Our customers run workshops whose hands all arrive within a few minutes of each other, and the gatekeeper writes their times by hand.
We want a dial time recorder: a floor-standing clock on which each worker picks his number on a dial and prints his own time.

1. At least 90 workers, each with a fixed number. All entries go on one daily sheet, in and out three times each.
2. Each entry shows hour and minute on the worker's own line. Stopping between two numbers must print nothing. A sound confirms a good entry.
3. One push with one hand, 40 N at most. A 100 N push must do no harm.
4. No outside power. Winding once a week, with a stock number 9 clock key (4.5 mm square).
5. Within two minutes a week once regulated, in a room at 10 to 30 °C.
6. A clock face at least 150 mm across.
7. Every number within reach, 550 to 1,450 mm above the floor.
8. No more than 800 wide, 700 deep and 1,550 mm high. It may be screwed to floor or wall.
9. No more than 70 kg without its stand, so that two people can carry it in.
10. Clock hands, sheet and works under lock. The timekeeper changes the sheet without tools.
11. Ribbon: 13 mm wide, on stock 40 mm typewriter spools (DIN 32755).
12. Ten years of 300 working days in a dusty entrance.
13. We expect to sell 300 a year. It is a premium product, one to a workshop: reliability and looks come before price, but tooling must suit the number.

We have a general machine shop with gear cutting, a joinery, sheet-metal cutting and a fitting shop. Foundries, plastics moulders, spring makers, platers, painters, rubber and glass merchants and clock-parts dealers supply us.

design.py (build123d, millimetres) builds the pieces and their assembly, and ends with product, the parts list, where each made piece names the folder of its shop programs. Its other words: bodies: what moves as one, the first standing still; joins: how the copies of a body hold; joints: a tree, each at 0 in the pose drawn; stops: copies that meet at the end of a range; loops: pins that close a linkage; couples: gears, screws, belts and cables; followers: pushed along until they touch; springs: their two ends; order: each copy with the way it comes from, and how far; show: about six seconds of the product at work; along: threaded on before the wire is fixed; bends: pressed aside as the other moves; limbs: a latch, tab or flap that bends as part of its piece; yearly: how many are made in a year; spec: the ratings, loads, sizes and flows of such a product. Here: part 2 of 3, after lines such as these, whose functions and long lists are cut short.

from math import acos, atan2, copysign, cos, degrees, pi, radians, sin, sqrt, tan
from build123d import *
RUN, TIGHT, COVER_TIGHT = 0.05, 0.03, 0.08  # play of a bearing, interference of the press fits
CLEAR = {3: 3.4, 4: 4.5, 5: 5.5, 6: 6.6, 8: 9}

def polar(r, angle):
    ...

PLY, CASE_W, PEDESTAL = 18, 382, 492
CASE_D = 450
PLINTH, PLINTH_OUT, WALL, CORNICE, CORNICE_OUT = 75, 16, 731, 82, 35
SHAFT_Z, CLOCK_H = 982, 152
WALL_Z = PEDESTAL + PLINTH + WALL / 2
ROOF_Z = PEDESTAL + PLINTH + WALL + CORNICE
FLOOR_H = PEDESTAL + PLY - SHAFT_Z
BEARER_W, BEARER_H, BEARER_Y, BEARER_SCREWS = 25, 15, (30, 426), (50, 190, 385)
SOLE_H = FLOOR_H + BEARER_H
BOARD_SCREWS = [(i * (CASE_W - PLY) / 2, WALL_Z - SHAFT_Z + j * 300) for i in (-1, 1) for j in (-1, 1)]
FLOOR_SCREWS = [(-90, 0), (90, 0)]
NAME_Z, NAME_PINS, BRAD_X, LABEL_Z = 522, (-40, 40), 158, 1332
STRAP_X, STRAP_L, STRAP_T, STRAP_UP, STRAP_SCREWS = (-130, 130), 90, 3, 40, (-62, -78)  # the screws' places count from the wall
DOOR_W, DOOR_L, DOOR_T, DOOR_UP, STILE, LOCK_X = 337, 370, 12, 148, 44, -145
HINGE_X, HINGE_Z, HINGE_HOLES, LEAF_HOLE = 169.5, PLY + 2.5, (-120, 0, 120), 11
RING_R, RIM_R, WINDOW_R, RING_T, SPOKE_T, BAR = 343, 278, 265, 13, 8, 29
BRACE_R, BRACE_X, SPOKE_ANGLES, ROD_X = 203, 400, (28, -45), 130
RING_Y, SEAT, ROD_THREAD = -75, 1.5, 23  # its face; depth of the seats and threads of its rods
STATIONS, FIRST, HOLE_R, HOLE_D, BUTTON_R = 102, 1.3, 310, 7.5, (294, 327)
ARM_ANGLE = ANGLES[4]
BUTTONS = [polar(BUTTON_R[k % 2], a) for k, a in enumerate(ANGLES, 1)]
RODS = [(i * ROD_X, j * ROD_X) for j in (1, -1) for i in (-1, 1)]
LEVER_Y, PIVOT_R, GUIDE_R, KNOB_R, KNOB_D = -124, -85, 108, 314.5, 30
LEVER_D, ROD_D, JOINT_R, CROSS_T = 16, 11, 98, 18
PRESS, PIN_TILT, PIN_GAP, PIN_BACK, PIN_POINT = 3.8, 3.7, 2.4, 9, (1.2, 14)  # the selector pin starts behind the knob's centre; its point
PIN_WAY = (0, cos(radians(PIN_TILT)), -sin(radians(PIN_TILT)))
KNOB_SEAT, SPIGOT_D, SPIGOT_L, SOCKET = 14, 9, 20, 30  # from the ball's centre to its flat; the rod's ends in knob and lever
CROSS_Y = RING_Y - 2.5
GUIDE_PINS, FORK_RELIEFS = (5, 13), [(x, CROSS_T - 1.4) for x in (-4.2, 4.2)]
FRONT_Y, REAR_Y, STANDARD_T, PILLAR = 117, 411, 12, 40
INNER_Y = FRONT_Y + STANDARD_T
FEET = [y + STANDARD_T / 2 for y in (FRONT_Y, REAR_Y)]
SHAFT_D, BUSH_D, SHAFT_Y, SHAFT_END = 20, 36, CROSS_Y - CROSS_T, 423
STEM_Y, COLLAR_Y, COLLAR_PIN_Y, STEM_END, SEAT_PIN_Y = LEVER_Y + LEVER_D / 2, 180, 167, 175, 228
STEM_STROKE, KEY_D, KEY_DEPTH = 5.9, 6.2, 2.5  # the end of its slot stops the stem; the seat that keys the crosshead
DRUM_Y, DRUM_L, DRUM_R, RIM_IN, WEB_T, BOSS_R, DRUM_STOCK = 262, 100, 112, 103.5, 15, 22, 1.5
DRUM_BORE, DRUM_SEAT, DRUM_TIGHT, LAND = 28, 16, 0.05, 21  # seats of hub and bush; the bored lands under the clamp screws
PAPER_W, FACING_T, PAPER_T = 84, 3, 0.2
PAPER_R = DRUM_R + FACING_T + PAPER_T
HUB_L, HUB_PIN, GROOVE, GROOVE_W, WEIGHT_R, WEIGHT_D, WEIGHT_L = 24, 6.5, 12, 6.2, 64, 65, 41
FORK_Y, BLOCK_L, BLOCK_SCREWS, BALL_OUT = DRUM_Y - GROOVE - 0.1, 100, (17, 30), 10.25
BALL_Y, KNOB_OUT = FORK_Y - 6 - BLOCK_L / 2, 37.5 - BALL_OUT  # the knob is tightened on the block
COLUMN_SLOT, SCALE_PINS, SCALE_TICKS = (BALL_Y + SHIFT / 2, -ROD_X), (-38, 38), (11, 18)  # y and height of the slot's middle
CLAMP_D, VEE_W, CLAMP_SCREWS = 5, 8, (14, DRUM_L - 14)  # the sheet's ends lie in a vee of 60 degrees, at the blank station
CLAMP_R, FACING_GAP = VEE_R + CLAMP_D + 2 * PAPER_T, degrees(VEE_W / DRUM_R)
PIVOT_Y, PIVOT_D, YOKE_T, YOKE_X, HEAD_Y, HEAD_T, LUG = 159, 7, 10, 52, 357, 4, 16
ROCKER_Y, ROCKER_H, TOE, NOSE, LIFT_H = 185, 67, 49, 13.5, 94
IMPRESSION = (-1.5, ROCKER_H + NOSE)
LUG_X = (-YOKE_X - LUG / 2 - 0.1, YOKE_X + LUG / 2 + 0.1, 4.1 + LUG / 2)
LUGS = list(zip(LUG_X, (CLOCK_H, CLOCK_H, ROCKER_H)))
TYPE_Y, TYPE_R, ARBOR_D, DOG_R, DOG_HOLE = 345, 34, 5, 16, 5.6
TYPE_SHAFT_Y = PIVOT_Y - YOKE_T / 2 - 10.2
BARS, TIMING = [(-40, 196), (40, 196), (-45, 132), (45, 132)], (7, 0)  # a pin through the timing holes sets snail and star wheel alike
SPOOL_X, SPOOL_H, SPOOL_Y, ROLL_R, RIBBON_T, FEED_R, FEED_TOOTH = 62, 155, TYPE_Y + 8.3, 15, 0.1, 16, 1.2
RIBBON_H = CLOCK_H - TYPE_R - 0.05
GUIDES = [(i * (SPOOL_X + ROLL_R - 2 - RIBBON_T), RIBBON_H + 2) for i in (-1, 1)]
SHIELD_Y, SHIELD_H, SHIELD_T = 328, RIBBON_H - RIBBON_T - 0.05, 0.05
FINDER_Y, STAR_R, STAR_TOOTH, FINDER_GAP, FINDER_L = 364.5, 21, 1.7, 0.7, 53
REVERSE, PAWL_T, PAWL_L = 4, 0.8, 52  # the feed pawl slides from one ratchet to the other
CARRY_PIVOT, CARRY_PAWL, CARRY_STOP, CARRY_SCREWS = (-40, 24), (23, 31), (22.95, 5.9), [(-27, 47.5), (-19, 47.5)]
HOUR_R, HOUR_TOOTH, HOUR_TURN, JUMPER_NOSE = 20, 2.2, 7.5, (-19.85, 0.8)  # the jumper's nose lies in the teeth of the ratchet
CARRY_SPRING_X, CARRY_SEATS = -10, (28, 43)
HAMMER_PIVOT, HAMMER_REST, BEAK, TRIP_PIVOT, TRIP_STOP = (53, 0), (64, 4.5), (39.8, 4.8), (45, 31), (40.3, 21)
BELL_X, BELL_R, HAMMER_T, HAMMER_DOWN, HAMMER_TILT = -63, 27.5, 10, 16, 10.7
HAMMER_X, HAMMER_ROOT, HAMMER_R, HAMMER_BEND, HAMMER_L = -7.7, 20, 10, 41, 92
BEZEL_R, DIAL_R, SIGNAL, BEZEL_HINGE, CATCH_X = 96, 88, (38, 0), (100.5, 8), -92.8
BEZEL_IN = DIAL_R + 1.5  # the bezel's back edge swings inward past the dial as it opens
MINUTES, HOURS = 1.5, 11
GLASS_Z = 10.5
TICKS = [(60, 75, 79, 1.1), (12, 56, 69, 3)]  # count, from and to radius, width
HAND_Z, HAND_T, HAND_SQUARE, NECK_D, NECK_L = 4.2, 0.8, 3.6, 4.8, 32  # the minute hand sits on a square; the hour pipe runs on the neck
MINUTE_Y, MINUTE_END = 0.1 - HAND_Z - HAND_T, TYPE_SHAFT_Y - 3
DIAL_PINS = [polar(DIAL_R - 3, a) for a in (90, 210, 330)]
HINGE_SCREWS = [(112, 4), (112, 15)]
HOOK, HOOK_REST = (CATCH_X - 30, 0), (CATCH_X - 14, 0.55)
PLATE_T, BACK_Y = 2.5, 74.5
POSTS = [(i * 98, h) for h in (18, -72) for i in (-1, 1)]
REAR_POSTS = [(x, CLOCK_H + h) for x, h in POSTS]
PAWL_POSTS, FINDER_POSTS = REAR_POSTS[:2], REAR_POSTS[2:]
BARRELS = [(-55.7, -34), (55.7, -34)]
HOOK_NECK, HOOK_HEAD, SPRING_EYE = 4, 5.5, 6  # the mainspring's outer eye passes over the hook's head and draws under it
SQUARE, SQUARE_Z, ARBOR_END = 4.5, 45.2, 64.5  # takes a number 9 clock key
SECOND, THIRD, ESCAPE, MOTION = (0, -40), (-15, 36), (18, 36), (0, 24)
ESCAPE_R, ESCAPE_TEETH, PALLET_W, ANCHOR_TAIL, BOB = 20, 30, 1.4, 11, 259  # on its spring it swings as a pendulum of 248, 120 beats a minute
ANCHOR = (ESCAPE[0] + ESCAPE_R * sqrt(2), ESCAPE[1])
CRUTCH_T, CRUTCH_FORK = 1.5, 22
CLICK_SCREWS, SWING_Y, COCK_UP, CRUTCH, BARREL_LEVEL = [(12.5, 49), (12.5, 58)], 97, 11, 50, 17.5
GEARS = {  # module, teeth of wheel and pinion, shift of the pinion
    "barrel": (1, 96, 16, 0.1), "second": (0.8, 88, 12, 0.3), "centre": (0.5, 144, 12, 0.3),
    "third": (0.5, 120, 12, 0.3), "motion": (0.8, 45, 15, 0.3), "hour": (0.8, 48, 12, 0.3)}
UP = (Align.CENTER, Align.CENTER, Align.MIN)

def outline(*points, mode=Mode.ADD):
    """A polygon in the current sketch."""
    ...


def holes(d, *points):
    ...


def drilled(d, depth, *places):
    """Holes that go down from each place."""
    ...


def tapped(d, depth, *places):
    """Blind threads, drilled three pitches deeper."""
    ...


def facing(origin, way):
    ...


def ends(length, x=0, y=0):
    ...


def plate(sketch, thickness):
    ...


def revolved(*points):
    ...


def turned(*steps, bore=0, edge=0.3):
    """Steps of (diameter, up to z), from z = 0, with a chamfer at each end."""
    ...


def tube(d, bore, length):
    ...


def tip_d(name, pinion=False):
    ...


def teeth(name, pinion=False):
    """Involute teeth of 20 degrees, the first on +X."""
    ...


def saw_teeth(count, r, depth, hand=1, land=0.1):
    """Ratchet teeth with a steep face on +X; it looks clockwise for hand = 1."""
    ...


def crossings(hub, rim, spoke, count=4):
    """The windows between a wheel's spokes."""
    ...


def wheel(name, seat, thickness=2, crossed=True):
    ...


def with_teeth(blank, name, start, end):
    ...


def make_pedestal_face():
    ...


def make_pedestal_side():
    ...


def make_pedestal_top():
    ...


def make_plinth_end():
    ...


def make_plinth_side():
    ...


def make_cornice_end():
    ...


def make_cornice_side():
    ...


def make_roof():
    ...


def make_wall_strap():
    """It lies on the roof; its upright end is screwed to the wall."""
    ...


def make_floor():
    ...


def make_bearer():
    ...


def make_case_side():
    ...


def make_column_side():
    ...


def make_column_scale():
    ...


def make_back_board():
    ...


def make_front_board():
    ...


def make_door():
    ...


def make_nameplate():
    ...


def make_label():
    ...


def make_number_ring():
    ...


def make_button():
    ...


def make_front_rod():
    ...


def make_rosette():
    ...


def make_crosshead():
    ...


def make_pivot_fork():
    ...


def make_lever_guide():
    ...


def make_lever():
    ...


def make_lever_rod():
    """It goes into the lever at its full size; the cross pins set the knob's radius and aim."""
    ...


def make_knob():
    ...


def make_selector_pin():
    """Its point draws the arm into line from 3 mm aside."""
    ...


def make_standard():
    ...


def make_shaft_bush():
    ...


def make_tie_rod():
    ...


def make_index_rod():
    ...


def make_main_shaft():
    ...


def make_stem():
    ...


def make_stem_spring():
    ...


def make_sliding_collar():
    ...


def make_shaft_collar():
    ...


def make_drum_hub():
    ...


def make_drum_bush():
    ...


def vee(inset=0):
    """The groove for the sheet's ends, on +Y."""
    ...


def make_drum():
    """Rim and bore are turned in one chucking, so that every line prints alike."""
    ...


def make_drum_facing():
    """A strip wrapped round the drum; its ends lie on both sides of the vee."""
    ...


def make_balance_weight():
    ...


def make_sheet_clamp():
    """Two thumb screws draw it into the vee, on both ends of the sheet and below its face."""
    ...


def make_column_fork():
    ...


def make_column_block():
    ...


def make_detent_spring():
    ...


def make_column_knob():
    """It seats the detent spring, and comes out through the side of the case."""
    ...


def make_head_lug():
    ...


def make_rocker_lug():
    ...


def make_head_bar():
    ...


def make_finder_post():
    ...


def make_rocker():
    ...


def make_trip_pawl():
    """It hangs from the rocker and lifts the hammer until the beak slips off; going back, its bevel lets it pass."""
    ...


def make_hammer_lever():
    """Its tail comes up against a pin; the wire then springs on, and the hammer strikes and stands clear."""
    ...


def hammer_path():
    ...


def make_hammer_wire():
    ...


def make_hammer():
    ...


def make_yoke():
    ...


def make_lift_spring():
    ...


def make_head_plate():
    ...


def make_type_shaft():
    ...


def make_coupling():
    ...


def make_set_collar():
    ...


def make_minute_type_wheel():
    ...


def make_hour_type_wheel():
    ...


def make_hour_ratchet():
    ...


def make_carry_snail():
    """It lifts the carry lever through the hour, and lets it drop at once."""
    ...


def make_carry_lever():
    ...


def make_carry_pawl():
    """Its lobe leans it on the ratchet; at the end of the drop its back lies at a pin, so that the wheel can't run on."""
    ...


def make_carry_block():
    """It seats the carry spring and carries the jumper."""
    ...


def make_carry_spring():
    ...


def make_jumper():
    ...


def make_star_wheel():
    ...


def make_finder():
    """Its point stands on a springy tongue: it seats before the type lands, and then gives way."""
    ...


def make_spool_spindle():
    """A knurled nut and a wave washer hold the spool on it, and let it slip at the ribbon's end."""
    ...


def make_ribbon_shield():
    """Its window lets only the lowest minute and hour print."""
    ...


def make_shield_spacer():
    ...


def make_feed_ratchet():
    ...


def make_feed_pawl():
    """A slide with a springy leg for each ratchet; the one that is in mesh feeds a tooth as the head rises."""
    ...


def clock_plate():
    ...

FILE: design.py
def make_front_plate():
    with BuildSketch() as s:
        add(clock_plate())
        holes(3, MOTION, *[(x + u, h + v) for x, h in BARRELS for u, v in CLICK_SCREWS])
    return plate(s, PLATE_T)


def make_rear_plate():
    with BuildSketch() as s:
        add(clock_plate())
        holes(CLEAR[3], (ANCHOR[0], ANCHOR[1] + COCK_UP))
    return plate(s, PLATE_T)

def make_pillar():
    with BuildPart() as p:
        add(turned((10, PILLAR), (3, PILLAR + 1.5), (4, PILLAR + 8), edge=0.5))
        tapped(4, 10, ends(PILLAR)[0])
    return p.part


def make_barrel():
    with BuildPart() as p:
        extrude(teeth("barrel"), 4, dir=(0, 0, 1))
        Cylinder(36, 22, align=UP)
        drilled(8 + RUN, 22, (0, 0, 22))
        drilled(66, 19, (0, 0, 22))
        drilled(68 - COVER_TIGHT, 2.5, (0, 0, 22))
        drilled(3 - TIGHT, 4, facing((36, 0, 11.25), (1, 0, 0)))
    return p.part


def make_barrel_hook():
    """Pressed into the wall from inside; its head keeps the eye when the wound spring pulls away from the wall."""
    return turned((3, 3.1), (HOOK_NECK, 3.8), (HOOK_HEAD, 4.6))


def make_barrel_cover():
    return turned((68, 2.5), bore=8 + RUN)


def barrel_arbor_blank():
    return turned((6.5, 2.65), (8, 23.1), (12, 39.4), (8, 42.35), (6.5, ARBOR_END))


def make_barrel_arbor():
    with BuildPart() as p:
        add(barrel_arbor_blank())
        with BuildSketch(Plane.XY.offset(SQUARE_Z)):
            Circle(5)
            Rectangle(SQUARE, SQUARE, mode=Mode.SUBTRACT)
        extrude(amount=ARBOR_END - SQUARE_Z, mode=Mode.SUBTRACT)
        drilled(1.5, 6, facing((3, 0, SQUARE_Z + 2.85), (1, 0, 0)))
        drilled(3 - TIGHT, 6, facing((6, 0, PLATE_T + BARREL_LEVEL + 11.25), (1, 0, 0)))
    return p.part


def make_winding_ratchet():
    with BuildSketch() as s:
        saw_teeth(18, 12, 2, -1)
        Rectangle(SQUARE + 0.1, SQUARE + 0.1, mode=Mode.SUBTRACT)
    return plate(s, 2)


def make_click():
    with BuildSketch() as s:
        outline((10.1, 0.1), (13.2, 0.1), (13.2, 45), (11.7, 45), (11.7, 3.8))
        with Locations((12.5, 53.5)):
            RectangleRounded(10, 19, 2)
        holes(CLEAR[3], *CLICK_SCREWS)
    return plate(s, 2)


def arbor(pivot, *steps):
    """Steps of (diameter, up to level) between two pivots."""
    return turned((pivot, PLATE_T + 0.15), *[(d, PLATE_T + level) for d, level in steps], (pivot, PILLAR + 2 * PLATE_T), edge=0.2)


def make_second_arbor():
    return with_teeth(arbor(4, (5.8, 11), (6, 14.5), (tip_d("barrel", True), 23), (6, PILLAR - 0.15)), "barrel", PLATE_T + 14.5, PLATE_T + 23)


def train_arbor(name, start, end):
    blank = arbor(2.5, (4.5, start), (tip_d(name, True), end), (4, end + 2.5), (3.8, PILLAR - 0.15))
    return with_teeth(blank, name, PLATE_T + start, PLATE_T + end)


def make_third_arbor():
    return train_arbor("centre", 6, 11.5)


def make_escape_arbor():
    return train_arbor("third", 10.5, 15.5)


def make_anchor_arbor():
    return turned((2.5, 8.15), (5, 23.5), (4, 26), (3.8, 47.85), (2.5, 50.5), edge=0.2)


def make_centre_pinion():
    return with_teeth(turned((7.5, 3), (tip_d("second", True), 9.5), bore=ARBOR_D + RUN, edge=0.2), "second", 3, 9.5)


def make_second_wheel():
    return wheel("second", 6, 3)


def make_centre_wheel():
    return wheel("centre", 7.5)


def make_third_wheel():
    return wheel("third", 4)


def make_escape_wheel():
    with BuildSketch() as s:
        outline(*[polar(ESCAPE_R - depth, k * 360 / ESCAPE_TEETH + a) for k in range(ESCAPE_TEETH) for depth, a in ((3.2, 1.5), (0, 0), (0, 0.7), (3.2, 5.6))])
        fillet([v for v in s.vertices() if Vector(v).length < ESCAPE_R - 1], 0.8)
        add(crossings(6, ESCAPE_R - 6, 3), mode=Mode.SUBTRACT)
        holes(4 - TIGHT)
    return plate(s, 2)


def make_anchor():
    """Dead-beat, over seven and a half teeth: 1 degree of lock, 2 of lift."""
    outer, inner = ESCAPE_R + PALLET_W / 2, ESCAPE_R - PALLET_W / 2
    with BuildSketch() as s:
        with Locations((ANCHOR_TAIL / 2, 0)):  # the tail holds it for milling
            SlotCenterToCenter(ANCHOR_TAIL, 11)
        for way, lock, drop in ((1, outer, inner), (-1, inner, outer)):
            with BuildLine():
                RadiusArc(polar(lock, way * 122), polar(lock, way * 134.5), -way * lock)
                Line(polar(lock, way * 134.5), polar(drop, way * 136.5))
                RadiusArc(polar(drop, way * 136.5), polar(drop, way * 122), way * drop)
                Line(polar(drop, way * 122), polar(lock, way * 122))
            make_face()
            outline(polar(2, way * 30), polar(outer, way * 114), polar(outer, way * 122), polar(inner, way * 122), polar(2, way * 200))
        fillet([v for v in s.vertices() if abs(v.Y) < 6 and v.X < 5 and abs(v.X) > 0.01 or abs(abs(v.Y) - polar(inner, 122)[1]) < 0.01], 1.1)
        holes(4 - TIGHT)
        holes(CLEAR[4], (ANCHOR_TAIL, 0))
    return plate(s, 2)


def make_crutch():
    """Its fork is bent back to take the pendulum rod."""
    with BuildPart() as p:
        with BuildSketch(Plane.YZ):
            for inset, mode in ((0, Mode.ADD), (CRUTCH_T, Mode.SUBTRACT)):
                with Locations((inset - CRUTCH, inset)):
                    RectangleRounded(80, 60, 2 * CRUTCH_T - inset, align=Align.MIN, mode=mode)
            outline((-CRUTCH, 0), (5, 0), (5, CRUTCH_FORK), (-CRUTCH, CRUTCH_FORK), mode=Mode.INTERSECT)
        extrude(amount=4.5, both=True)
        with Locations((0, -CRUTCH, CRUTCH_FORK)):
            Box(4.3, 10, 20, mode=Mode.SUBTRACT)
        drilled(2.5 - TIGHT, CRUTCH_T, (0, 0, CRUTCH_T))
    return p.part


def make_pendulum_cock():
    with BuildPart() as p:
        add(turned((8, SWING_Y - 3 - BACK_Y - PLATE_T)))
        drilled(3, 20, (0, 0, 20))
    return p.part


def make_bob():
    return turned((30, 40), bore=4.2, edge=2)


def make_minute_arbor():
    length = MINUTE_END - MINUTE_Y
    with BuildPart() as p:
        add(turned((ARBOR_D, length - NECK_L), (NECK_D, length), edge=0.1))
        with BuildSketch(Plane.XY.offset(length)):
            Circle(ARBOR_D)
            Rectangle(HAND_SQUARE, HAND_SQUARE, mode=Mode.SUBTRACT)
        extrude(amount=MINUTE_Y + HAND_Z, mode=Mode.SUBTRACT)
        tapped(2, 4.5, (0, 0, length))
    return p.part


def make_cannon_pinion():
    return with_teeth(turned((tip_d("motion", True), 4.7), bore=ARBOR_D - TIGHT, edge=0.2), "motion", 0, 4.7)


def make_motion_pinion():
    return with_teeth(turned((6.5, 2.5), (tip_d("hour", True), 10), bore=4 + RUN, edge=0.2), "hour", 2.5, 10)


def make_motion_wheel():
    return wheel("motion", 6.5, crossed=False)


def make_hour_wheel():
    return wheel("hour", 8, crossed=False)


def make_hour_pipe():
    return turned((12, 1), (8, 3.5), (7.8, 29.3), (7, 30.6), bore=NECK_D + 0.1, edge=0.2)


# ---- Clock face

def make_hand_collet():
    return tube(9, 2.2, 1)


def hand(length, spade):
    with BuildSketch() as s:
        Circle(6)
        outline((-1.5, 0), (1.5, 0), (0.5, length), (-0.5, length))
        if spade:  # the slit boss springs on the hour pipe
            outline((0, spade - 6), (3, spade), (0, spade + 12), (-3, spade))
            holes(7 - COVER_TIGHT)
            with Locations((0, -5)):
                Rectangle(0.8, 6, mode=Mode.SUBTRACT)
        else:
            Rectangle(HAND_SQUARE + 0.1, HAND_SQUARE + 0.1, mode=Mode.SUBTRACT)
    return plate(s, HAND_T)


def make_hour_hand():
    return hand(56, 38)


def make_minute_hand():
    return hand(70, 0)


def make_dial():
    with BuildPart() as p:
        with BuildSketch():
            Circle(DIAL_R)
            holes(11.5)
            holes(13, *BARRELS)
            holes(15, SIGNAL)
            holes(1.7, *DIAL_PINS)
        extrude(amount=1)
        with BuildSketch(Plane.XY.offset(1)):
            for count, start, end, width in TICKS:
                with PolarLocations((start + end) / 2, count):
                    SlotCenterToCenter(end - start, width)
        extrude(amount=-0.3, mode=Mode.SUBTRACT)
    return p.part


def make_signal():
    with BuildSketch() as s:
        Circle(9.5)
    return plate(s, 3)


def make_bezel():
    with BuildPart() as p:
        with BuildSketch(Plane.XZ):
            with BuildLine():
                Polyline((89, 14), (83, GLASS_Z + 1), (83, GLASS_Z), (BEZEL_IN, GLASS_Z), (BEZEL_IN, 0), (BEZEL_R, 0), (BEZEL_R, 9))
                RadiusArc((BEZEL_R, 9), (91, 14), -5)
                Line((91, 14), (89, 14))
            make_face()
        revolve()
        tapped(3, 6, ends(0, CATCH_X)[0])
    return p.part


def make_catch_stud():  # its cone lifts the hook
    with BuildPart() as p:
        add(turned((3, 4), (2.2, 5), (5, 4.5 + PLY), (3, 7.1 + PLY), (5, 8 + PLY), edge=0.4))
        with Locations((0, 0, 7.6 + PLY)):
            Cone(2.5, 0.7, 3.4, align=UP)
    return p.part


def make_catch_hook():  # it lies in the stud's groove, or on its rest pin while the bezel is open
    reach = CATCH_X - HOOK[0]
    with BuildSketch() as s:
        outline((-18, -5), (6, -5), (8, 1.5), (reach + 8, 1.5), (reach + 8, 12), (0, 12), (-18, 3))
        fillet(s.vertices(), 2)
        holes(3.7)
    return plate(s, 1.5)


# ---- Bought parts

def headed(d, length, head_d, head_h, crown=0):
    """The head stands on z = 0, the shank points down."""
    with BuildPart() as p:
        add(revolved((0, -length), (0.4 * d, -length), (d / 2, 0.12 * d - length), (d / 2, 0), (head_d / 2, 0), (head_d / 2, head_h), (0, head_h)))
        if crown:
            fillet(p.edges().sort_by(Axis.Z)[-1], crown)
    return p.part


def pan_screw(d, length):
    head_d, head_h = {2: (4, 1.6), 3: (5.6, 2.4), 4: (8, 3.1), 5: (9.5, 3.7), 6: (12, 4.6)}[d]
    return headed(d, length, head_d, head_h, 0.55 * head_h)


def hexagon(d):
    with BuildSketch() as s:
        RegularPolygon({3: 5.5, 4: 7, 8: 13}[d] / 2, 6, major_radius=False)
    return s


def nut(d, height):
    return plate(hexagon(d), height) - Cylinder(d / 2, 2 * height)


def hex_screw(d, length):
    return plate(hexagon(d), {4: 2.8, 8: 5.3}[d]) + headed(d, length, d + 1, 1)


def sunk_screw(d, length, head_d, point):
    return revolved((0, -length), (0.05 * d if point > d else 0.4 * d, -length), (d / 2, point - length), (d / 2, (d - head_d) / 2), (head_d / 2, 0), (0, 0))


def wood_screw(d, length):
    return sunk_screw(d, length, 2 * d, 1.2 * d)

def rod_down(d, length):
    return revolved((0, -length), (0.4 * d, -length), (d / 2, 0.12 * d - length), (d / 2, 0), (0, 0))


def dowel(d, length):
    return turned((d, length), edge=0.1 * d)


def shoulder_screw(thread, length, tail=7):
    d, head_d, head_h = {3: (4, 7, 3), 4: (5.5, 8.5, 2.4), 5: (PIVOT_D, 11, 2.7)}[thread]
    with BuildPart() as p:
        add(revolved((0, -length - 0.2), (d / 2, -length - 0.2), (d / 2, 0), (head_d / 2, 0), (head_d / 2, head_h), (0, head_h)))
        with Locations((0, 0, -length - 0.2 - tail)):
            Cylinder(thread / 2, tail, align=UP)
    return p.part


def door_leaf(way):
    """Half of a strip hinge, its pin along Y."""
    with BuildPart() as p:
        with Locations((way * 10, 0, -1.75)):
            Box(14.8, 300, 1.5)
        for y, length in ((-112.5, 74.6), (112.5, 74.6)) if way > 0 else ((0, 150),):
            with Locations((0, y, 0)):
                Cylinder(2.5, length, rotation=(90, 0, 0))
                with Locations((way * 2, 0, -1.75)):
                    Box(4, length, 1.5)
        with Locations(*[(way * LEAF_HOLE, y, -1) for y in HINGE_HOLES]):
            CounterSinkHole(1.6, 3, counter_sink_angle=90)
    return p.part


def lock_cam():
    with BuildPart() as p:
        with BuildSketch(Plane.XY.offset(PLY + 0.1)):
            with Locations((-11, 0)):
                SlotCenterToCenter(22, 14)
        extrude(amount=2)
        Cylinder(4, PLY + 0.1, align=UP)
    return p.part


def bezel_leaf(moving):
    """Half of the bezel's hinge, about the centre of the dial."""
    x, z = BEZEL_HINGE
    with BuildPart() as p:
        if moving:
            with Locations((x - 3.5, 0, z - 1.5)):
                Box(7, 13.6, 4)
            Cylinder(BEZEL_R + 0.05, 14, align=UP, mode=Mode.SUBTRACT)
        else:
            with Locations((x + 8.5, 0, z - 2)):
                Box(17, 38, 7)
            with Locations((x + 11, 10, 0)):
                Box(12, 18, 3, align=UP)
            with Locations((x, 0, z)):
                Box(8, 14, 12, mode=Mode.SUBTRACT)
            with Locations(*[(u, h, z + 1.5) for u, h in HINGE_SCREWS]):
                CounterSinkHole(1.6, 3, counter_sink_angle=90)
        with Locations(*[(x, h, z) for h in ((0,) if moving else (-13, 13))]):
            Cylinder(3.5, 13.6 if moving else 12, rotation=(90, 0, 0))
    return p.part


def bell():
    with BuildPart() as p:
        with BuildSketch(Plane.XZ):
            for inset, mode in ((0, Mode.ADD), (1.5, Mode.SUBTRACT)):
                with Locations((0, inset)):
                    RectangleRounded(2 * (BELL_R - inset), 60, 16 - inset, align=(Align.CENTER, Align.MIN), mode=mode)
            outline((2.25, 0), (BELL_R, 0), (BELL_R, 28), (2.25, 28), mode=Mode.INTERSECT)
        revolve()
    return p.part


def ribbon():
    with BuildSketch() as s:
        for inset, mode in ((0, Mode.ADD), (RIBBON_T, Mode.SUBTRACT)):
            with Locations((0, RIBBON_H - RIBBON_T + inset)):
                RectangleRounded(2 * (SPOOL_X + ROLL_R - inset), 80, 2 + RIBBON_T - inset, align=(Align.CENTER, Align.MIN), mode=mode)
        outline((-90, 100), (90, 100), (90, SPOOL_H), (-90, SPOOL_H), mode=Mode.INTERSECT)
        with Locations((-SPOOL_X, SPOOL_H), (SPOOL_X, SPOOL_H)):
            Circle(ROLL_R + 0.05)
            Circle(8.05, mode=Mode.SUBTRACT)
    return plate(s, 13)

def mainspring():
    """Half-turns from the arbor out to the barrel's wall, an eye at each end."""
    first, last, halves, thickness = 6.02, 32.48, 21, 0.5
    with BuildPart() as p:
        with BuildSketch():
            with BuildLine():
                for out in (0, thickness):
                    radii = [first + out + (last - first) * k / halves for k in range(halves + 1)]
                    CenterArc((0, 0), radii[0], -60, 150)
                    for k, (a, b) in enumerate(zip(radii, radii[1:])):
                        ThreePointArc((0, (-1) ** k * a), ((-1) ** k * -(a + b) / 2, (-1) ** k * (a - b) / 2), (0, (-1) ** k * -b))
                    CenterArc((0, 0), radii[-1], -90, 105)
                for r, a in ((first, -60), (last, 15)):
                    Line(polar(r, a), polar(r + thickness, a))
            make_face()
        extrude(amount=16)
        with Locations((first, 0, 8)):
            Box(1.6, 3.6, 3.6, mode=Mode.SUBTRACT)
        with Locations((last, (HOOK_NECK + RUN - SPRING_EYE) / 2, 8)):
            Box(1.6, SPRING_EYE, SPRING_EYE, mode=Mode.SUBTRACT)
    return p.part


def blade():
    with BuildPart() as p:
        Box(0.15, 18, 5)
    return p.part


def chop(h, height, hole):
    """One end of the suspension spring, about the anchor's axis."""
    with BuildPart() as p:
        with Locations((0, h, 0)):
            Box(8, height, 6)
        drilled(*hole)
        add(blade(), mode=Mode.SUBTRACT)
    return p.part


def pane():
    with BuildPart() as p:
        Box(DOOR_W - 2 * STILE + 14, DOOR_L - 2 * STILE + 14, 3, align=UP)
    return p.part


def record_sheet():
    """Both ends are tucked down into the vee, where their notches register on the clamp screws."""
    with BuildSketch() as drum:
        Circle(PAPER_R - PAPER_T)
        vee()
    with BuildSketch() as s:
        Circle(PAPER_R)
        vee(PAPER_T)
        add(drum.sketch, mode=Mode.SUBTRACT)
        Rectangle(1, 2 * PAPER_R, align=(Align.CENTER, Align.MIN), mode=Mode.SUBTRACT)
    with BuildPart() as p:
        extrude(s.sketch, PAPER_W)
        drilled(3.2, 15, *[facing((0, DRUM_R, z - (DRUM_L - PAPER_W) / 2), (0, 1, 0)) for z in CLAMP_SCREWS])
    return p.part


# ---- Places

def at(x, y, h, turn=0):
    """A piece's z points toward the viewer."""
    return Pos(x, y, SHAFT_Z + h) * Rot(90, 0, 0) * Rot(0, 0, turn)


def behind(x, y, h):
    return at(x, y, h) * Rot(0, 180, 0)


def arm(r, y):
    return at(0, y, 0, ARM_ANGLE - 90) * Pos(0, r, 0)


def clock(place, level, turn=0):
    return at(place[0], BACK_Y - level, CLOCK_H + place[1], turn)


def face(place, z, turn=0):
    return clock(place, BACK_Y + z, turn)


def carry(place, ahead, turn=0):
    """In front of the head plate."""
    return at(place[0], HEAD_Y - ahead, CLOCK_H + place[1], turn)


def rocker(place, x):
    """A piece's z points along +X."""
    return Pos(x, ROCKER_Y + place[0], SHAFT_Z + ROCKER_H + place[1]) * EDGEWISE


def across(r, z):
    """On +X, pointing outward."""
    return Pos(r, 0, z) * Rot(0, 90, 0)


def meshing(name, wheel_at, pinion_at):
    """The turn of a wheel whose pinion has a tooth on +X."""
    _, count, leaves, _ = GEARS[name]
    way = degrees(atan2(pinion_at[1] - wheel_at[1], pinion_at[0] - wheel_at[0]))
    pitch = 360 / count
    return (way - (0.5 - (way + 180) * leaves / 360) * pitch + pitch / 2) % pitch - pitch / 2


def point(place):
    return [round(v, 3) for v in place.position]


OUTWARD, EDGEWISE, CENTRE = Rot(-90, 0, 0), Rot(0, 0, 90) * Rot(90, 0, 0), (0, 0)
MIDDLE = Pos(0, CASE_D / 2, 0)
SIDES = [Pos(0, CASE_D / 2, WALL_Z) * Rot(0, a, 0) * Pos(CASE_W / 2 - PLY, 0, 0) * EDGEWISE for a in (0, 180)]
DOORWAYS = [side * Pos(0, up, 0) for side, up in zip(SIDES, (DOOR_UP, -DOOR_UP))]
DOORS = [doorway * Pos(0, 0, PLY) * Rot(180, 0, 0) for doorway in DOORWAYS]
SCALE = Pos(CASE_W / 2, COLUMN_SLOT[0], SHAFT_Z + COLUMN_SLOT[1]) * EDGEWISE
BOARDS = [at(0, PLY, 0), behind(0, CASE_D - PLY, 0)]
BARREL_PLACES = [clock(b, BARREL_LEVEL, meshing("barrel", b, SECOND)) for b in BARRELS]
CLOCK_COLLARS = [clock(CENTRE, level) for level in (0.3, 17.15, 33.2)]
SET_COLLARS = [*CLOCK_COLLARS, at(0, PIVOT_Y + YOKE_T / 2 + 6.7, CLOCK_H)]
COUPLINGS = [at(0, MINUTE_END, CLOCK_H), behind(0, TYPE_SHAFT_Y, CLOCK_H) * Rot(0, 0, 180)]
SHAFT_COLLARS = [arm(0, FRONT_Y), arm(0, INNER_Y + 12.7)]
DRUM, OVER = arm(0, DRUM_Y + DRUM_L) * Rot(0, 0, FIRST), Rot(0, 180, 0)
SPOOLS = [at(i * SPOOL_X, SPOOL_Y, SPOOL_H) for i in (-1, 1)]
CARRY_SEAT = carry((CARRY_SPRING_X, CARRY_SEATS[0]), 1.8) * OUTWARD
HAMMER = Pos(HAMMER_X + HAMMER_T / 2, ROCKER_Y + HAMMER_PIVOT[0] + 6, SHAFT_Z + ROCKER_H - HAMMER_DOWN) * Rot(HAMMER_TILT, 0, 0) * Rot(0, 0, -90)
KNOB = arm(KNOB_R, LEVER_Y) * OUTWARD
HANGER = at(ANCHOR[0], SWING_Y, CLOCK_H + ANCHOR[1])
BALL = Pos(ROD_X + BALL_OUT, BALL_Y, SHAFT_Z - ROD_X) * Rot(0, 90, 0)
FRONT_LEVEL, DRUM_END = PILLAR + PLATE_T, DRUM_Y + DRUM_L


def copies(piece, *places):
    return [place * piece for place in places]


if __name__ == "__main__":
    assembly = Compound(children=[
        *copies(make_pedestal_face(), *[MIDDLE * Rot(0, 0, a) * Pos(0, CASE_D / 2 + PLINTH_OUT, PEDESTAL / 2) * Rot(90, 0, 0) for a in (180, 0)]),  # Pedestal face
        *copies(make_pedestal_side(), *[MIDDLE * Rot(0, 0, a) * Pos(0, CASE_W / 2 + PLINTH_OUT, PEDESTAL / 2) * Rot(90, 0, 0) for a in (-90, 90)]),  # Pedestal side
        MIDDLE * Pos(0, 0, PEDESTAL - PLY) * make_pedestal_top(),  # Pedestal top-1
        MIDDLE * Pos(0, 0, PEDESTAL) * make_floor(),  # Floor-1
        *copies(wood_screw(5, 35), *[MIDDLE * Pos(x, y, PEDESTAL + PLY) for x, y in FLOOR_SCREWS]),  # Floor screw
        *copies(make_plinth_end(), *[MIDDLE * Rot(0, 0, a) * Pos(0, CASE_D / 2, PEDESTAL) for a in (180, 0)]),  # Plinth end
        *copies(make_plinth_side(), *[MIDDLE * Rot(0, 0, a) * Pos(0, CASE_W / 2, PEDESTAL) for a in (-90, 90)]),  # Plinth side
        *copies(headed(1.6, 45, 3.5, 0.6), *[at(i * BRAD_X, -PLINTH_OUT, FLOOR_H - 5) for i in (-1, 1)]),  # Brad
        *copies(make_cornice_end(), *[MIDDLE * Rot(0, 0, a) * Pos(0, CASE_D / 2, ROOF_Z - CORNICE) for a in (180, 0)]),  # Cornice end
        *copies(make_cornice_side(), *[MIDDLE * Rot(0, 0, a) * Pos(0, CASE_W / 2, ROOF_Z - CORNICE) for a in (-90, 90)]),  # Cornice side
        MIDDLE * Pos(0, 0, ROOF_Z - PLY) * make_roof(),  # Roof-1
        *copies(make_wall_strap(), *[Pos(x, CASE_D + CORNICE_OUT, ROOF_Z) for x in STRAP_X]),  # Wall strap
        *copies(wood_screw(4, 16), *[Pos(x, CASE_D + CORNICE_OUT + y, ROOF_Z + STRAP_T) for x in STRAP_X for y in STRAP_SCREWS]),  # Strap screw
        SIDES[0] * make_column_side(),  # Column side-1
        SIDES[1] * make_case_side(),  # Case side-1
        SCALE * make_column_scale(),  # Column scale-1
        BOARDS[0] * make_front_board(),  # Front board-1
        BOARDS[1] * make_back_board(),  # Back board-1
        *copies(wood_screw(4, 40), *[board * Pos(x, h, PLY) for board in BOARDS for x, h in BOARD_SCREWS]),  # Board screw
        at(0, -PLINTH_OUT, NAME_Z - SHAFT_Z) * make_nameplate(),  # Nameplate-1
        *copies(headed(1.6, 12, 3, 0.8, 0.6), *[at(x, -PLINTH_OUT - 1, NAME_Z - SHAFT_Z) for x in NAME_PINS], *[face(p, 1) for p in DIAL_PINS],
                *[SCALE * Pos(x, 0, 1) for x in SCALE_PINS], face(HOOK_REST, -PLY - 2.5) * OVER),  # Escutcheon pin
        at(0, -10, LABEL_Z - SHAFT_Z) * make_label(),  # Label-1
        *copies(make_door(), *DOORS),  # Door
        *copies(pane(), *[door * Pos(0, 0, DOOR_T - 4) for door in DOORS]),  # Door glass
        *copies(door_leaf(1), *[doorway * Pos(HINGE_X, 0, HINGE_Z) for doorway in DOORWAYS]),  # Hinge case leaf
        *copies(door_leaf(-1), *[doorway * Pos(HINGE_X, 0, HINGE_Z) for doorway in DOORWAYS]),  # Hinge door leaf
        *copies(wood_screw(3, 12), *[doorway * Pos(HINGE_X + i * LEAF_HOLE, y, PLY + 1.5) for i in (1, -1) for doorway in DOORWAYS for y in HINGE_HOLES]),  # Hinge screw
        *copies(turned((20, 2), (16, 2 + PLY), bore=8.1), *[door * Pos(LOCK_X, 0, -2) for door in DOORS]),  # Lock body
        *copies(tube(21, 16, 3), *[door * Pos(LOCK_X, 0, DOOR_T) for door in DOORS]),  # Lock nut
        *copies(lock_cam(), *[door * Pos(LOCK_X, 0, 0) for door in DOORS]),  # Lock cam

        at(0, RING_Y + RING_T, 0) * make_number_ring(),  # Number ring-1
        *copies(make_button(), *[at(x, RING_Y, h) for x, h in BUTTONS]),  # Button
        *copies(make_front_rod(), *[at(x, FRONT_Y, h) for x, h in RODS]),  # Front rod
        *copies(make_rosette(), *[behind(x, -2, h) for x, h in RODS]),  # Rosette
        *copies(hex_screw(8, 25), *[at(x, RING_Y + RING_T - SPOKE_T + SEAT, h) for x, h in RODS], *[behind(x, REAR_Y + STANDARD_T, h) for x, h in RODS]),  # Hexagon screw
        arm(0, CROSS_Y) * make_crosshead(),  # Crosshead-1
        arm(PIVOT_R + 8, CROSS_Y) * Rot(90, 0, 0) * make_pivot_fork(),  # Pivot fork-1
        arm(PIVOT_R, CROSS_Y) * Rot(0, 180, 0) * headed(5, 30, 9.5, 2.75, 2),  # Fork screw-1
        arm(GUIDE_R + 6, CROSS_Y) * Rot(90, 0, 0) * make_lever_guide(),  # Lever guide-1
        *copies(dowel(3, 18), *[arm(GUIDE_R, CROSS_Y) * across(-9, z) for z in GUIDE_PINS]),  # Guide pin
        arm(PIVOT_R, LEVER_Y) * across(-13, 0) * dowel(5, 26),  # Pivot pin-1
        arm(PIVOT_R - 7, LEVER_Y) * OUTWARD * make_lever(),  # Lever-1
        arm(JOINT_R - SOCKET, LEVER_Y) * OUTWARD * make_lever_rod(),  # Lever rod-1
        arm(JOINT_R - SOCKET + 8, LEVER_Y) * across(-8, 0) * dowel(3, 16),  # Lever pin-1
        KNOB * make_knob(),  # Knob-1
        KNOB * facing(Vector(PIN_WAY) * -PIN_BACK, PIN_WAY) * make_selector_pin(),  # Selector pin-1

        *copies(make_standard(), *[at(0, y + STANDARD_T, 0) for y in (FRONT_Y, REAR_Y)]),  # Standard
        *copies(make_shaft_bush(), *[at(0, y + STANDARD_T, 0) for y in (FRONT_Y, REAR_Y)]),  # Shaft bush
        *copies(make_bearer(), *[Pos(i * ROD_X, 0, PEDESTAL + PLY) for i in (-1, 1)]),  # Bearer
        *copies(sunk_screw(6, 25, 13.4, 0.6), *[Pos(i * ROD_X, y, PEDESTAL + PLY) * OVER for y in FEET for i in (-1, 1)]),  # Foot screw
        *copies(wood_screw(5, 30), *[Pos(i * ROD_X, y, SHAFT_Z + SOLE_H) for i in (-1, 1) for y in BEARER_SCREWS]),  # Bearer screw
        *copies(make_tie_rod(), *[at(x, REAR_Y, h) for x, h in RODS[:3]]),  # Tie rod
        at(ROD_X, REAR_Y, -ROD_X, -90) * make_index_rod(),  # Index rod-1
        *copies(rod_down(8, 45), *[at(x, FRONT_Y - 16.5, h) for x, h in RODS]),  # Stud
        arm(0, SHAFT_END) * make_main_shaft(),  # Main shaft-1
        *copies(make_shaft_collar(), *SHAFT_COLLARS),  # Shaft collar
        arm(0, INNER_Y + 0.7) * tube(28, 21, 0.8),  # Shaft wave washer-1
        *copies(rod_down(6, 8), *[c * across(18, 6) for c in SHAFT_COLLARS]),  # Set screw
        arm(0, CROSS_Y) * across(SHAFT_D / 2 - KEY_DEPTH + 10, CROSS_T / 2) * rod_down(6, 10),  # Crosshead screw-1
        arm(0, STEM_END) * make_stem(),  # Stem-1
        arm(0, COLLAR_Y) * make_sliding_collar(),  # Sliding collar-1
        arm(0, COLLAR_PIN_Y) * across(-16, 0) * dowel(4, 32),  # Collar pin-1
        arm(0, SEAT_PIN_Y) * across(-9, 0) * dowel(6, 18),  # Seat pin-1
        arm(0, SEAT_PIN_Y - 3) * make_stem_spring(),  # Stem spring-1
        arm(0, DRUM_Y + DRUM_SEAT) * make_drum_hub(),  # Drum hub-1
        arm(0, DRUM_END + 2) * make_drum_bush(),  # Drum bush-1
        arm(0, DRUM_Y - HUB_PIN) * across(-25, 0) * dowel(6, 50),  # Drum pin-1
        DRUM * make_drum(),  # Drum-1
        DRUM * Pos(0, 0, (DRUM_L - PAPER_W) / 2) * make_drum_facing(),  # Drum facing-1
        DRUM * Pos(0, 0, (DRUM_L - PAPER_W) / 2) * record_sheet(),  # Record sheet-1
        DRUM * Pos(0, CLAMP_R, 0) * make_sheet_clamp(),  # Sheet clamp-1
        arm(-WEIGHT_R, DRUM_Y + (DRUM_L + WEB_T) / 2 + WEIGHT_L) * make_balance_weight(),  # Balance weight-1
        arm(-WEIGHT_R, DRUM_Y + (DRUM_L - WEB_T) / 2) * pan_screw(6, 25),  # Weight screw-1
        *copies(headed(3, 10, 12, 2.5), *[DRUM * facing((0, sqrt(RIM_IN ** 2 - 6 ** 2), z), (0, -1, 0)) for z in CLAMP_SCREWS]),  # Clamp screw
        at(0, FORK_Y, 0) * make_column_fork(),  # Column fork-1
        at(ROD_X, FORK_Y - 6, -ROD_X, -90) * make_column_block(),  # Column block-1
        *copies(pan_screw(5, 16), *[behind(ROD_X + x, FORK_Y, -ROD_X) for x in BLOCK_SCREWS]),  # Block screw

        BALL * Sphere(3),  # Detent ball-1
        BALL * Pos(0, 0, 2) * make_detent_spring(),  # Detent spring-1
        BALL * Pos(0, 0, KNOB_OUT - 12) * make_column_knob(),  # Column knob-1

        *copies(make_head_lug(), *[at(x, PIVOT_Y + LUG / 2, h) for x, h in LUGS[:2]]),  # Head lug
        at(LUG_X[2], ROCKER_Y + HAMMER_REST[0] + 5, ROCKER_H) * make_rocker_lug(),  # Rocker lug-1
        *copies(pan_screw(6, 25), *[at(x, FRONT_Y, h) for x, h in LUGS]),  # Lug screw
        rocker(CENTRE, -4) * make_rocker(),  # Rocker-1
        *copies(tube(14, 7.4, 1.6), rocker(CENTRE, -6), rocker(HAMMER_PIVOT, 2.5)),  # Rocker washer
        rocker(CENTRE, -6.1) * OVER * shoulder_screw(5, 10),  # Rocker pivot-1
        rocker(CENTRE, -7.1) * make_trip_pawl(),  # Trip pawl-1
        rocker(HAMMER_PIVOT, HAMMER_X) * make_hammer_lever(),  # Hammer lever-1
        rocker(HAMMER_PIVOT, -8.1) * OVER * shoulder_screw(5, 12),  # Hammer pivot-1
        *copies(dowel(3, 10), carry(CARRY_STOP, -HEAD_T), rocker(TRIP_STOP, -7), rocker(HAMMER_REST, -1)),  # Stop pin
        *copies(shoulder_screw(3, 3, 4), carry(CARRY_PIVOT, 3.2), carry(CARRY_PAWL, 6.3), rocker(TRIP_PIVOT, -7.2) * OVER),  # Pawl screw
        HAMMER * make_hammer_wire(),  # Hammer wire-1
        HAMMER * facing(hammer_path() @ 1, hammer_path() % 1) * Pos(0, 0, -10) * make_hammer(),  # Hammer-1
        at(BELL_X, INNER_Y + PILLAR + 1.5, 0) * bell(),  # Bell-1
        at(0, PIVOT_Y + YOKE_T / 2, 0) * make_yoke(),  # Yoke-1
        *copies(shoulder_screw(5, 16), *[facing((i * (YOKE_X + LUG + 0.2), PIVOT_Y, SHAFT_Z + CLOCK_H), (i, 0, 0)) for i in (-1, 1)]),  # Head pivot
        at(0, PIVOT_Y - 3, LIFT_H) * make_lift_spring(),  # Lift spring-1
        at(IMPRESSION[0], ROCKER_Y - 37, IMPRESSION[1]) * hex_screw(4, 25),  # Impression screw-1
        *copies(make_head_bar(), *[at(x, HEAD_Y, h, 90) for x, h in BARS]),  # Head bar
        *copies(pan_screw(4, 20), *[at(x, PIVOT_Y - YOKE_T / 2, h) for x, h in BARS]),  # Yoke screw
        at(0, HEAD_Y + HEAD_T, 0) * make_head_plate(),  # Head plate-1
        *copies(sunk_screw(4, 12, 8.96, 0.4), *[behind(x, HEAD_Y + HEAD_T, h) for x, h in BARS]),  # Plate screw
        at(0, FINDER_Y, CLOCK_H) * make_type_shaft(),  # Type shaft-1
        *copies(make_coupling(), *COUPLINGS),  # Coupling

        COUPLINGS[0] * Pos(0, DOG_R, -7) * dowel(3, 10),  # Dog pin-1
        at(0, TYPE_Y, CLOCK_H) * make_minute_type_wheel(),  # Minute type wheel-1
        carry(CENTRE, 3) * make_hour_type_wheel(),  # Hour type wheel-1
        carry(CENTRE, 3.4, HOUR_TURN) * make_hour_ratchet(),  # Hour ratchet-1
        carry(CENTRE, 0.3) * make_carry_snail(),  # Carry snail-1
        carry(CENTRE, 0.1) * make_carry_lever(),  # Carry lever-1
        carry(CENTRE, 3.2) * make_carry_pawl(),  # Carry pawl-1
        carry(CENTRE, 0) * make_carry_block(),  # Carry block-1
        CARRY_SEAT * make_carry_spring(),  # Carry spring-1
        carry(CENTRE, 4) * make_jumper(),  # Jumper-1
        at(0, FINDER_Y, CLOCK_H) * make_star_wheel(),  # Star wheel-1
        at(0, FINDER_Y, 0) * make_finder(),  # Finder-1
        *copies(make_finder_post(), *[at(x, REAR_Y, h) for x, h in REAR_POSTS]),  # Finder post
        *copies(pan_screw(4, 12), *[at(x, FINDER_Y - 2, h) for x, h in FINDER_POSTS]),  # Finder screw
        *copies(make_spool_spindle(), *[spool * Pos(0, 0, -11.4) for spool in SPOOLS]),  # Spool spindle
        *copies(turned((40, 1.5), (16, 15.1), (40, 16.6), bore=5.1), *SPOOLS),  # Spool
        *copies(tube(10, 5.3, 0.8), *[spool * Pos(0, 0, 16.5) for spool in SPOOLS]),  # Clutch washer
        *copies(turned((8, 5.2), (16, 9.2), bore=4), *[spool * Pos(0, 0, 17.3) for spool in SPOOLS]),  # Spool nut
        *copies(tube(12, 6.4, 0.8), *[spool * Pos(0, 0, -8.4) for spool in SPOOLS]),  # Spool wave washer
        *copies(make_feed_ratchet(), SPOOLS[0] * Pos(0, 0, -8.4) * OVER, SPOOLS[1] * Pos(0, 0, -11.4)),  # Feed ratchet
        at(REVERSE / 2, FINDER_Y, 0) * make_feed_pawl(),  # Feed pawl-1
        *copies(tube(9, 5.7, 0.8), *[at(x, FINDER_Y - PAWL_T + 0.1, h) for x, h in PAWL_POSTS]),  # Slide washer
        *copies(shoulder_screw(4, 1.3), *[at(x, FINDER_Y - 1.5, h) for x, h in PAWL_POSTS]),  # Slide screw
        *copies(dowel(4, 24), *[at(x, HEAD_Y + HEAD_T, h) for x, h in GUIDES]),  # Ribbon guide
        at(0, TYPE_Y + 6.5, 0) * ribbon(),  # Ribbon-1
        Pos(0, SHIELD_Y, SHAFT_Z + SHIELD_H - SHIELD_T) * make_ribbon_shield(),  # Ribbon shield-1
        *copies(make_shield_spacer(), *[Pos(x, SHIELD_Y, SHAFT_Z + SHIELD_H) for x, _ in BARS[2:]]),  # Shield spacer
        *copies(pan_screw(3, 16), *[facing((x, SHIELD_Y, SHAFT_Z + SHIELD_H - SHIELD_T), (0, 0, -1)) for x, _ in BARS[2:]]),  # Shield screw

        clock(CENTRE, -PLATE_T) * make_rear_plate(),  # Rear plate-1
        clock(CENTRE, PILLAR) * make_front_plate(),  # Front plate-1
        *copies(make_pillar(), *[clock(p, level) for level in (0, -FRONT_LEVEL) for p in POSTS], behind(BELL_X, INNER_Y, 0)),  # Pillar
        *copies(nut(4, 3.2), *[clock(p, FRONT_LEVEL) for p in POSTS], behind(BELL_X, INNER_Y + PILLAR + 1.5, 0), at(IMPRESSION[0], PIVOT_Y - YOKE_T / 2, IMPRESSION[1])),  # Nut
        *copies(pan_screw(4, 20), *[behind(x, INNER_Y, h) for x, h in REAR_POSTS], at(BELL_X, FRONT_Y, 0), *[behind(x, REAR_Y + STANDARD_T, h) for x, h in REAR_POSTS]),  # Post screw
        *copies(make_barrel(), *BARREL_PLACES),  # Barrel
        *copies(make_barrel_cover(), *[b * Pos(0, 0, 19.5) for b in BARREL_PLACES]),  # Barrel cover
        *copies(mainspring(), *[b * Pos(0, 0, 3.25) for b in BARREL_PLACES]),  # Mainspring
        *copies(make_barrel_arbor(), *[clock(b, -PLATE_T) for b in BARRELS]),  # Barrel arbor
        *copies(make_barrel_hook(), *[b * across(36, 11.25) * OVER for b in BARREL_PLACES]),  # Barrel hook
        *copies(dowel(3, 5), *[clock(b, BARREL_LEVEL) * across(2.2, 11.25) for b in BARRELS]),  # Spring hook
        *copies(make_winding_ratchet(), *[clock(b, SQUARE_Z - PLATE_T) for b in BARRELS]),  # Winding ratchet
        *copies(tube(1.53, 0.9, 10), *[clock(b, SQUARE_Z - PLATE_T) * across(-5, 2.85) for b in BARRELS]),  # Ratchet pin
        *copies(make_click(), *[clock(b, FRONT_LEVEL) for b in BARRELS]),  # Click
        *copies(pan_screw(3, 8), *[clock(b, FRONT_LEVEL + 2) * Pos(*p) for b in BARRELS for p in CLICK_SCREWS]),  # Click screw
        *copies(nut(3, 2.4), *[clock(b, PILLAR - 2.4) * Pos(*p) for b in BARRELS for p in CLICK_SCREWS], clock(MOTION, PILLAR - 2.4)),  # Small nut
        *copies(pan_screw(3, 8), clock(ANCHOR, 0) * Pos(0, COCK_UP), *[carry(p, 4.8) for p in CARRY_SCREWS]),  # Small screw
        clock(SECOND, -PLATE_T) * make_second_arbor(),  # Second arbor-1
        clock(SECOND, 11.5, meshing("second", SECOND, CENTRE)) * make_second_wheel(),  # Second wheel-1
        clock(CENTRE, 6.8) * make_centre_pinion(),  # Centre pinion-1
        clock(CENTRE, 7.8, meshing("centre", CENTRE, THIRD)) * make_centre_wheel(),  # Centre wheel-1
        clock(CENTRE, 16.4) * tube(10, 5.3, 0.5),  # Hand wave washer-1
        at(0, MINUTE_END, CLOCK_H, -6 * MINUTES) * make_minute_arbor(),  # Minute arbor-1
        *copies(make_set_collar(), *SET_COLLARS),  # Set collar
        *copies(rod_down(3, 4), *[c * across(6.5, 3.25) for c in SET_COLLARS], *[c * across(6.5, 6.5) for c in COUPLINGS], at(0, TYPE_Y, CLOCK_H) * across(6.5, 8.5)),  # Small set screw
        clock(THIRD, -PLATE_T) * make_third_arbor(),  # Third arbor-1
        clock(THIRD, 11.5, meshing("third", THIRD, ESCAPE)) * make_third_wheel(),  # Third wheel-1
        clock(ESCAPE, -PLATE_T) * make_escape_arbor(),  # Escape arbor-1
        clock(ESCAPE, 15.5, 46.2) * make_escape_wheel(),  # Escape wheel-1
        clock(ANCHOR, -8) * make_anchor_arbor(),  # Anchor arbor-1
        clock(ANCHOR, 15.5) * make_anchor(),  # Anchor-1
        clock(ANCHOR, -6) * Rot(0, 180, 0) * make_crutch(),  # Crutch-1
        HANGER * Pos(0, COCK_UP, 3) * make_pendulum_cock(),  # Pendulum cock-1
        HANGER * chop(COCK_UP, 8, (3.2, 6, (0, COCK_UP, 3))),  # Suspension top-1
        HANGER * blade(),  # Suspension spring-1
        HANGER * chop(-14, 14, (4, 10, facing((0, -21, 0), (0, -1, 0)))),  # Suspension foot-1
        HANGER * Pos(0, COCK_UP, -3) * Rot(0, 180, 0) * pan_screw(3, 12),  # Suspension screw-1
        HANGER * Pos(0, -13) * OUTWARD * rod_down(4, 290),  # Pendulum rod-1
        HANGER * Pos(0, -BOB - 20) * OUTWARD * make_bob(),  # Bob-1
        *copies(turned((8, 5.2), (16, 9.2), bore=4), *[HANGER * Pos(0, -BOB + i * 29.2) * Rot(90 * i, 0, 0) for i in (-1, 1)]),  # Rating nut
        clock(CENTRE, FRONT_LEVEL + 0.3) * make_cannon_pinion(),  # Cannon pinion-1
        clock(MOTION, FRONT_LEVEL + 0.1) * make_motion_pinion(),  # Motion pinion-1
        clock(MOTION, FRONT_LEVEL + 0.6, meshing("motion", MOTION, CENTRE)) * make_motion_wheel(),  # Motion wheel-1
        clock(MOTION, FRONT_LEVEL + 10.2) * shoulder_screw(3, 10),  # Motion stud-1
        clock(CENTRE, FRONT_LEVEL + 5.2) * make_hour_pipe(),  # Hour pipe-1
        clock(CENTRE, FRONT_LEVEL + 6.2, meshing("hour", CENTRE, MOTION)) * make_hour_wheel(),  # Hour wheel-1

        face(CENTRE, 0) * make_dial(),  # Dial-1
        face(SIGNAL, -3) * make_signal(),  # Signal-1
        face(CENTRE, 2.5, -30 * HOURS - MINUTES / 2) * make_hour_hand(),  # Hour hand-1
        face(CENTRE, HAND_Z + HAND_T) * make_hand_collet(),  # Hand collet-1
        face(CENTRE, HAND_Z + HAND_T + 1) * pan_screw(2, 5),  # Hand screw-1
        face(CENTRE, HAND_Z, -6 * MINUTES) * make_minute_hand(),  # Minute hand-1
        face(CENTRE, 0) * make_bezel(),  # Bezel-1
        face(CENTRE, GLASS_Z - 2) * tube(175, 0, 2),  # Bezel glass-1
        face(CENTRE, 0) * bezel_leaf(False),  # Bezel hinge foot-1
        face(CENTRE, 0) * bezel_leaf(True),  # Bezel hinge leaf-1
        *copies(wood_screw(3, 20), *[face(p, BEZEL_HINGE[1] + 1.5) for p in HINGE_SCREWS]),  # Bezel hinge screw
        behind(CATCH_X, -5, CLOCK_H) * make_catch_stud(),  # Catch stud-1
        face(HOOK, -PLY - 1.5) * make_catch_hook(),  # Catch hook-1
        behind(HOOK[0], PLY + 1.7, CLOCK_H) * headed(3.5, 16, 7, 2.6, 1.4),  # Hook screw-1
    ])


# ---- The product

IRON, BRASS, SHEET_BRASS, STEEL, BAR_STEEL, HARD = "cast iron", "brass C360", "brass C260", "mild steel S235", "free-cutting steel 11SMnPb30", "spring steel"
MADE = {  # material and finish: pieces
    ("plywood", "oak"): "Pedestal face, Pedestal side, Pedestal top, Floor, Roof, Case side, Column side, Front board, Back board, Door",
    ("oak", "oak"): "Plinth end, Plinth side, Cornice end, Cornice side",
    (IRON, "#2f3036 paint"): "Number ring",
    ("aluminium A356", "#2f3036 paint"): "Standard",
    (IRON, IRON): "Column block",
    ("aluminium A356", "aluminium"): "Drum",
    ("ABS", "#efe0b4 plastic"): "Button",
    ("acrylic", "white plastic"): "Label",
    ("acrylic", "#7a1f22 plastic"): "Signal",
    ("rubber", "black rubber"): "Drum facing",
    (SHEET_BRASS, "black paint"): "Nameplate",
    (SHEET_BRASS, "#d6d2b6 paint"): "Dial",
    (SHEET_BRASS, "brass"): "Front plate, Rear plate, Second wheel, Centre wheel, Third wheel, Escape wheel, Motion wheel, Hour wheel, Crutch, Yoke, Head plate, Carry block, Catch hook, Column scale, Hand collet",
    (BRASS, "brass"): "Knob, Catch stud, Pillar, Barrel, Barrel cover, Set collar, Coupling, Pendulum cock, Bob, Cannon pinion, Motion pinion, Hour pipe, "
                      "Minute type wheel, Hour type wheel, Shield spacer, Hammer, Drum hub, Drum bush, Shaft bush, Sliding collar",
    (BRASS, "nickel"): "Bezel",
    (BAR_STEEL, "nickel"): "Lever, Lever rod, Stem, Crosshead, Pivot fork, Lever guide, Column knob",
    (BAR_STEEL, "blackened steel"): "Front rod, Rosette, Tie rod, Index rod, Shaft collar, Head lug, Rocker lug, Head bar, Finder post, Balance weight, Sheet clamp, Spool spindle",
    (STEEL, "blackened steel"): "Main shaft, Column fork, Hammer wire, Feed ratchet, Bearer, Wall strap",
    (HARD, "blackened steel"): "Hour hand, Minute hand",
    ("wear steel 450 HB", "blackened steel"): "Rocker, Hammer lever, Trip pawl, Carry lever, Carry pawl",
    ("alloy steel 42CrMo4", "steel"): "Selector pin",
    ("steel C45", "steel"): "Type shaft, Minute arbor, Barrel arbor, Second arbor, Centre pinion, Third arbor, Escape arbor, Anchor arbor",
    (HARD, "steel"): "Anchor, Click, Winding ratchet, Finder, Star wheel, Carry snail, Hour ratchet, Jumper, Feed pawl, Ribbon shield, Stem spring, Lift spring, Detent spring, Carry spring",
    (BAR_STEEL, "steel"): "Barrel hook"}
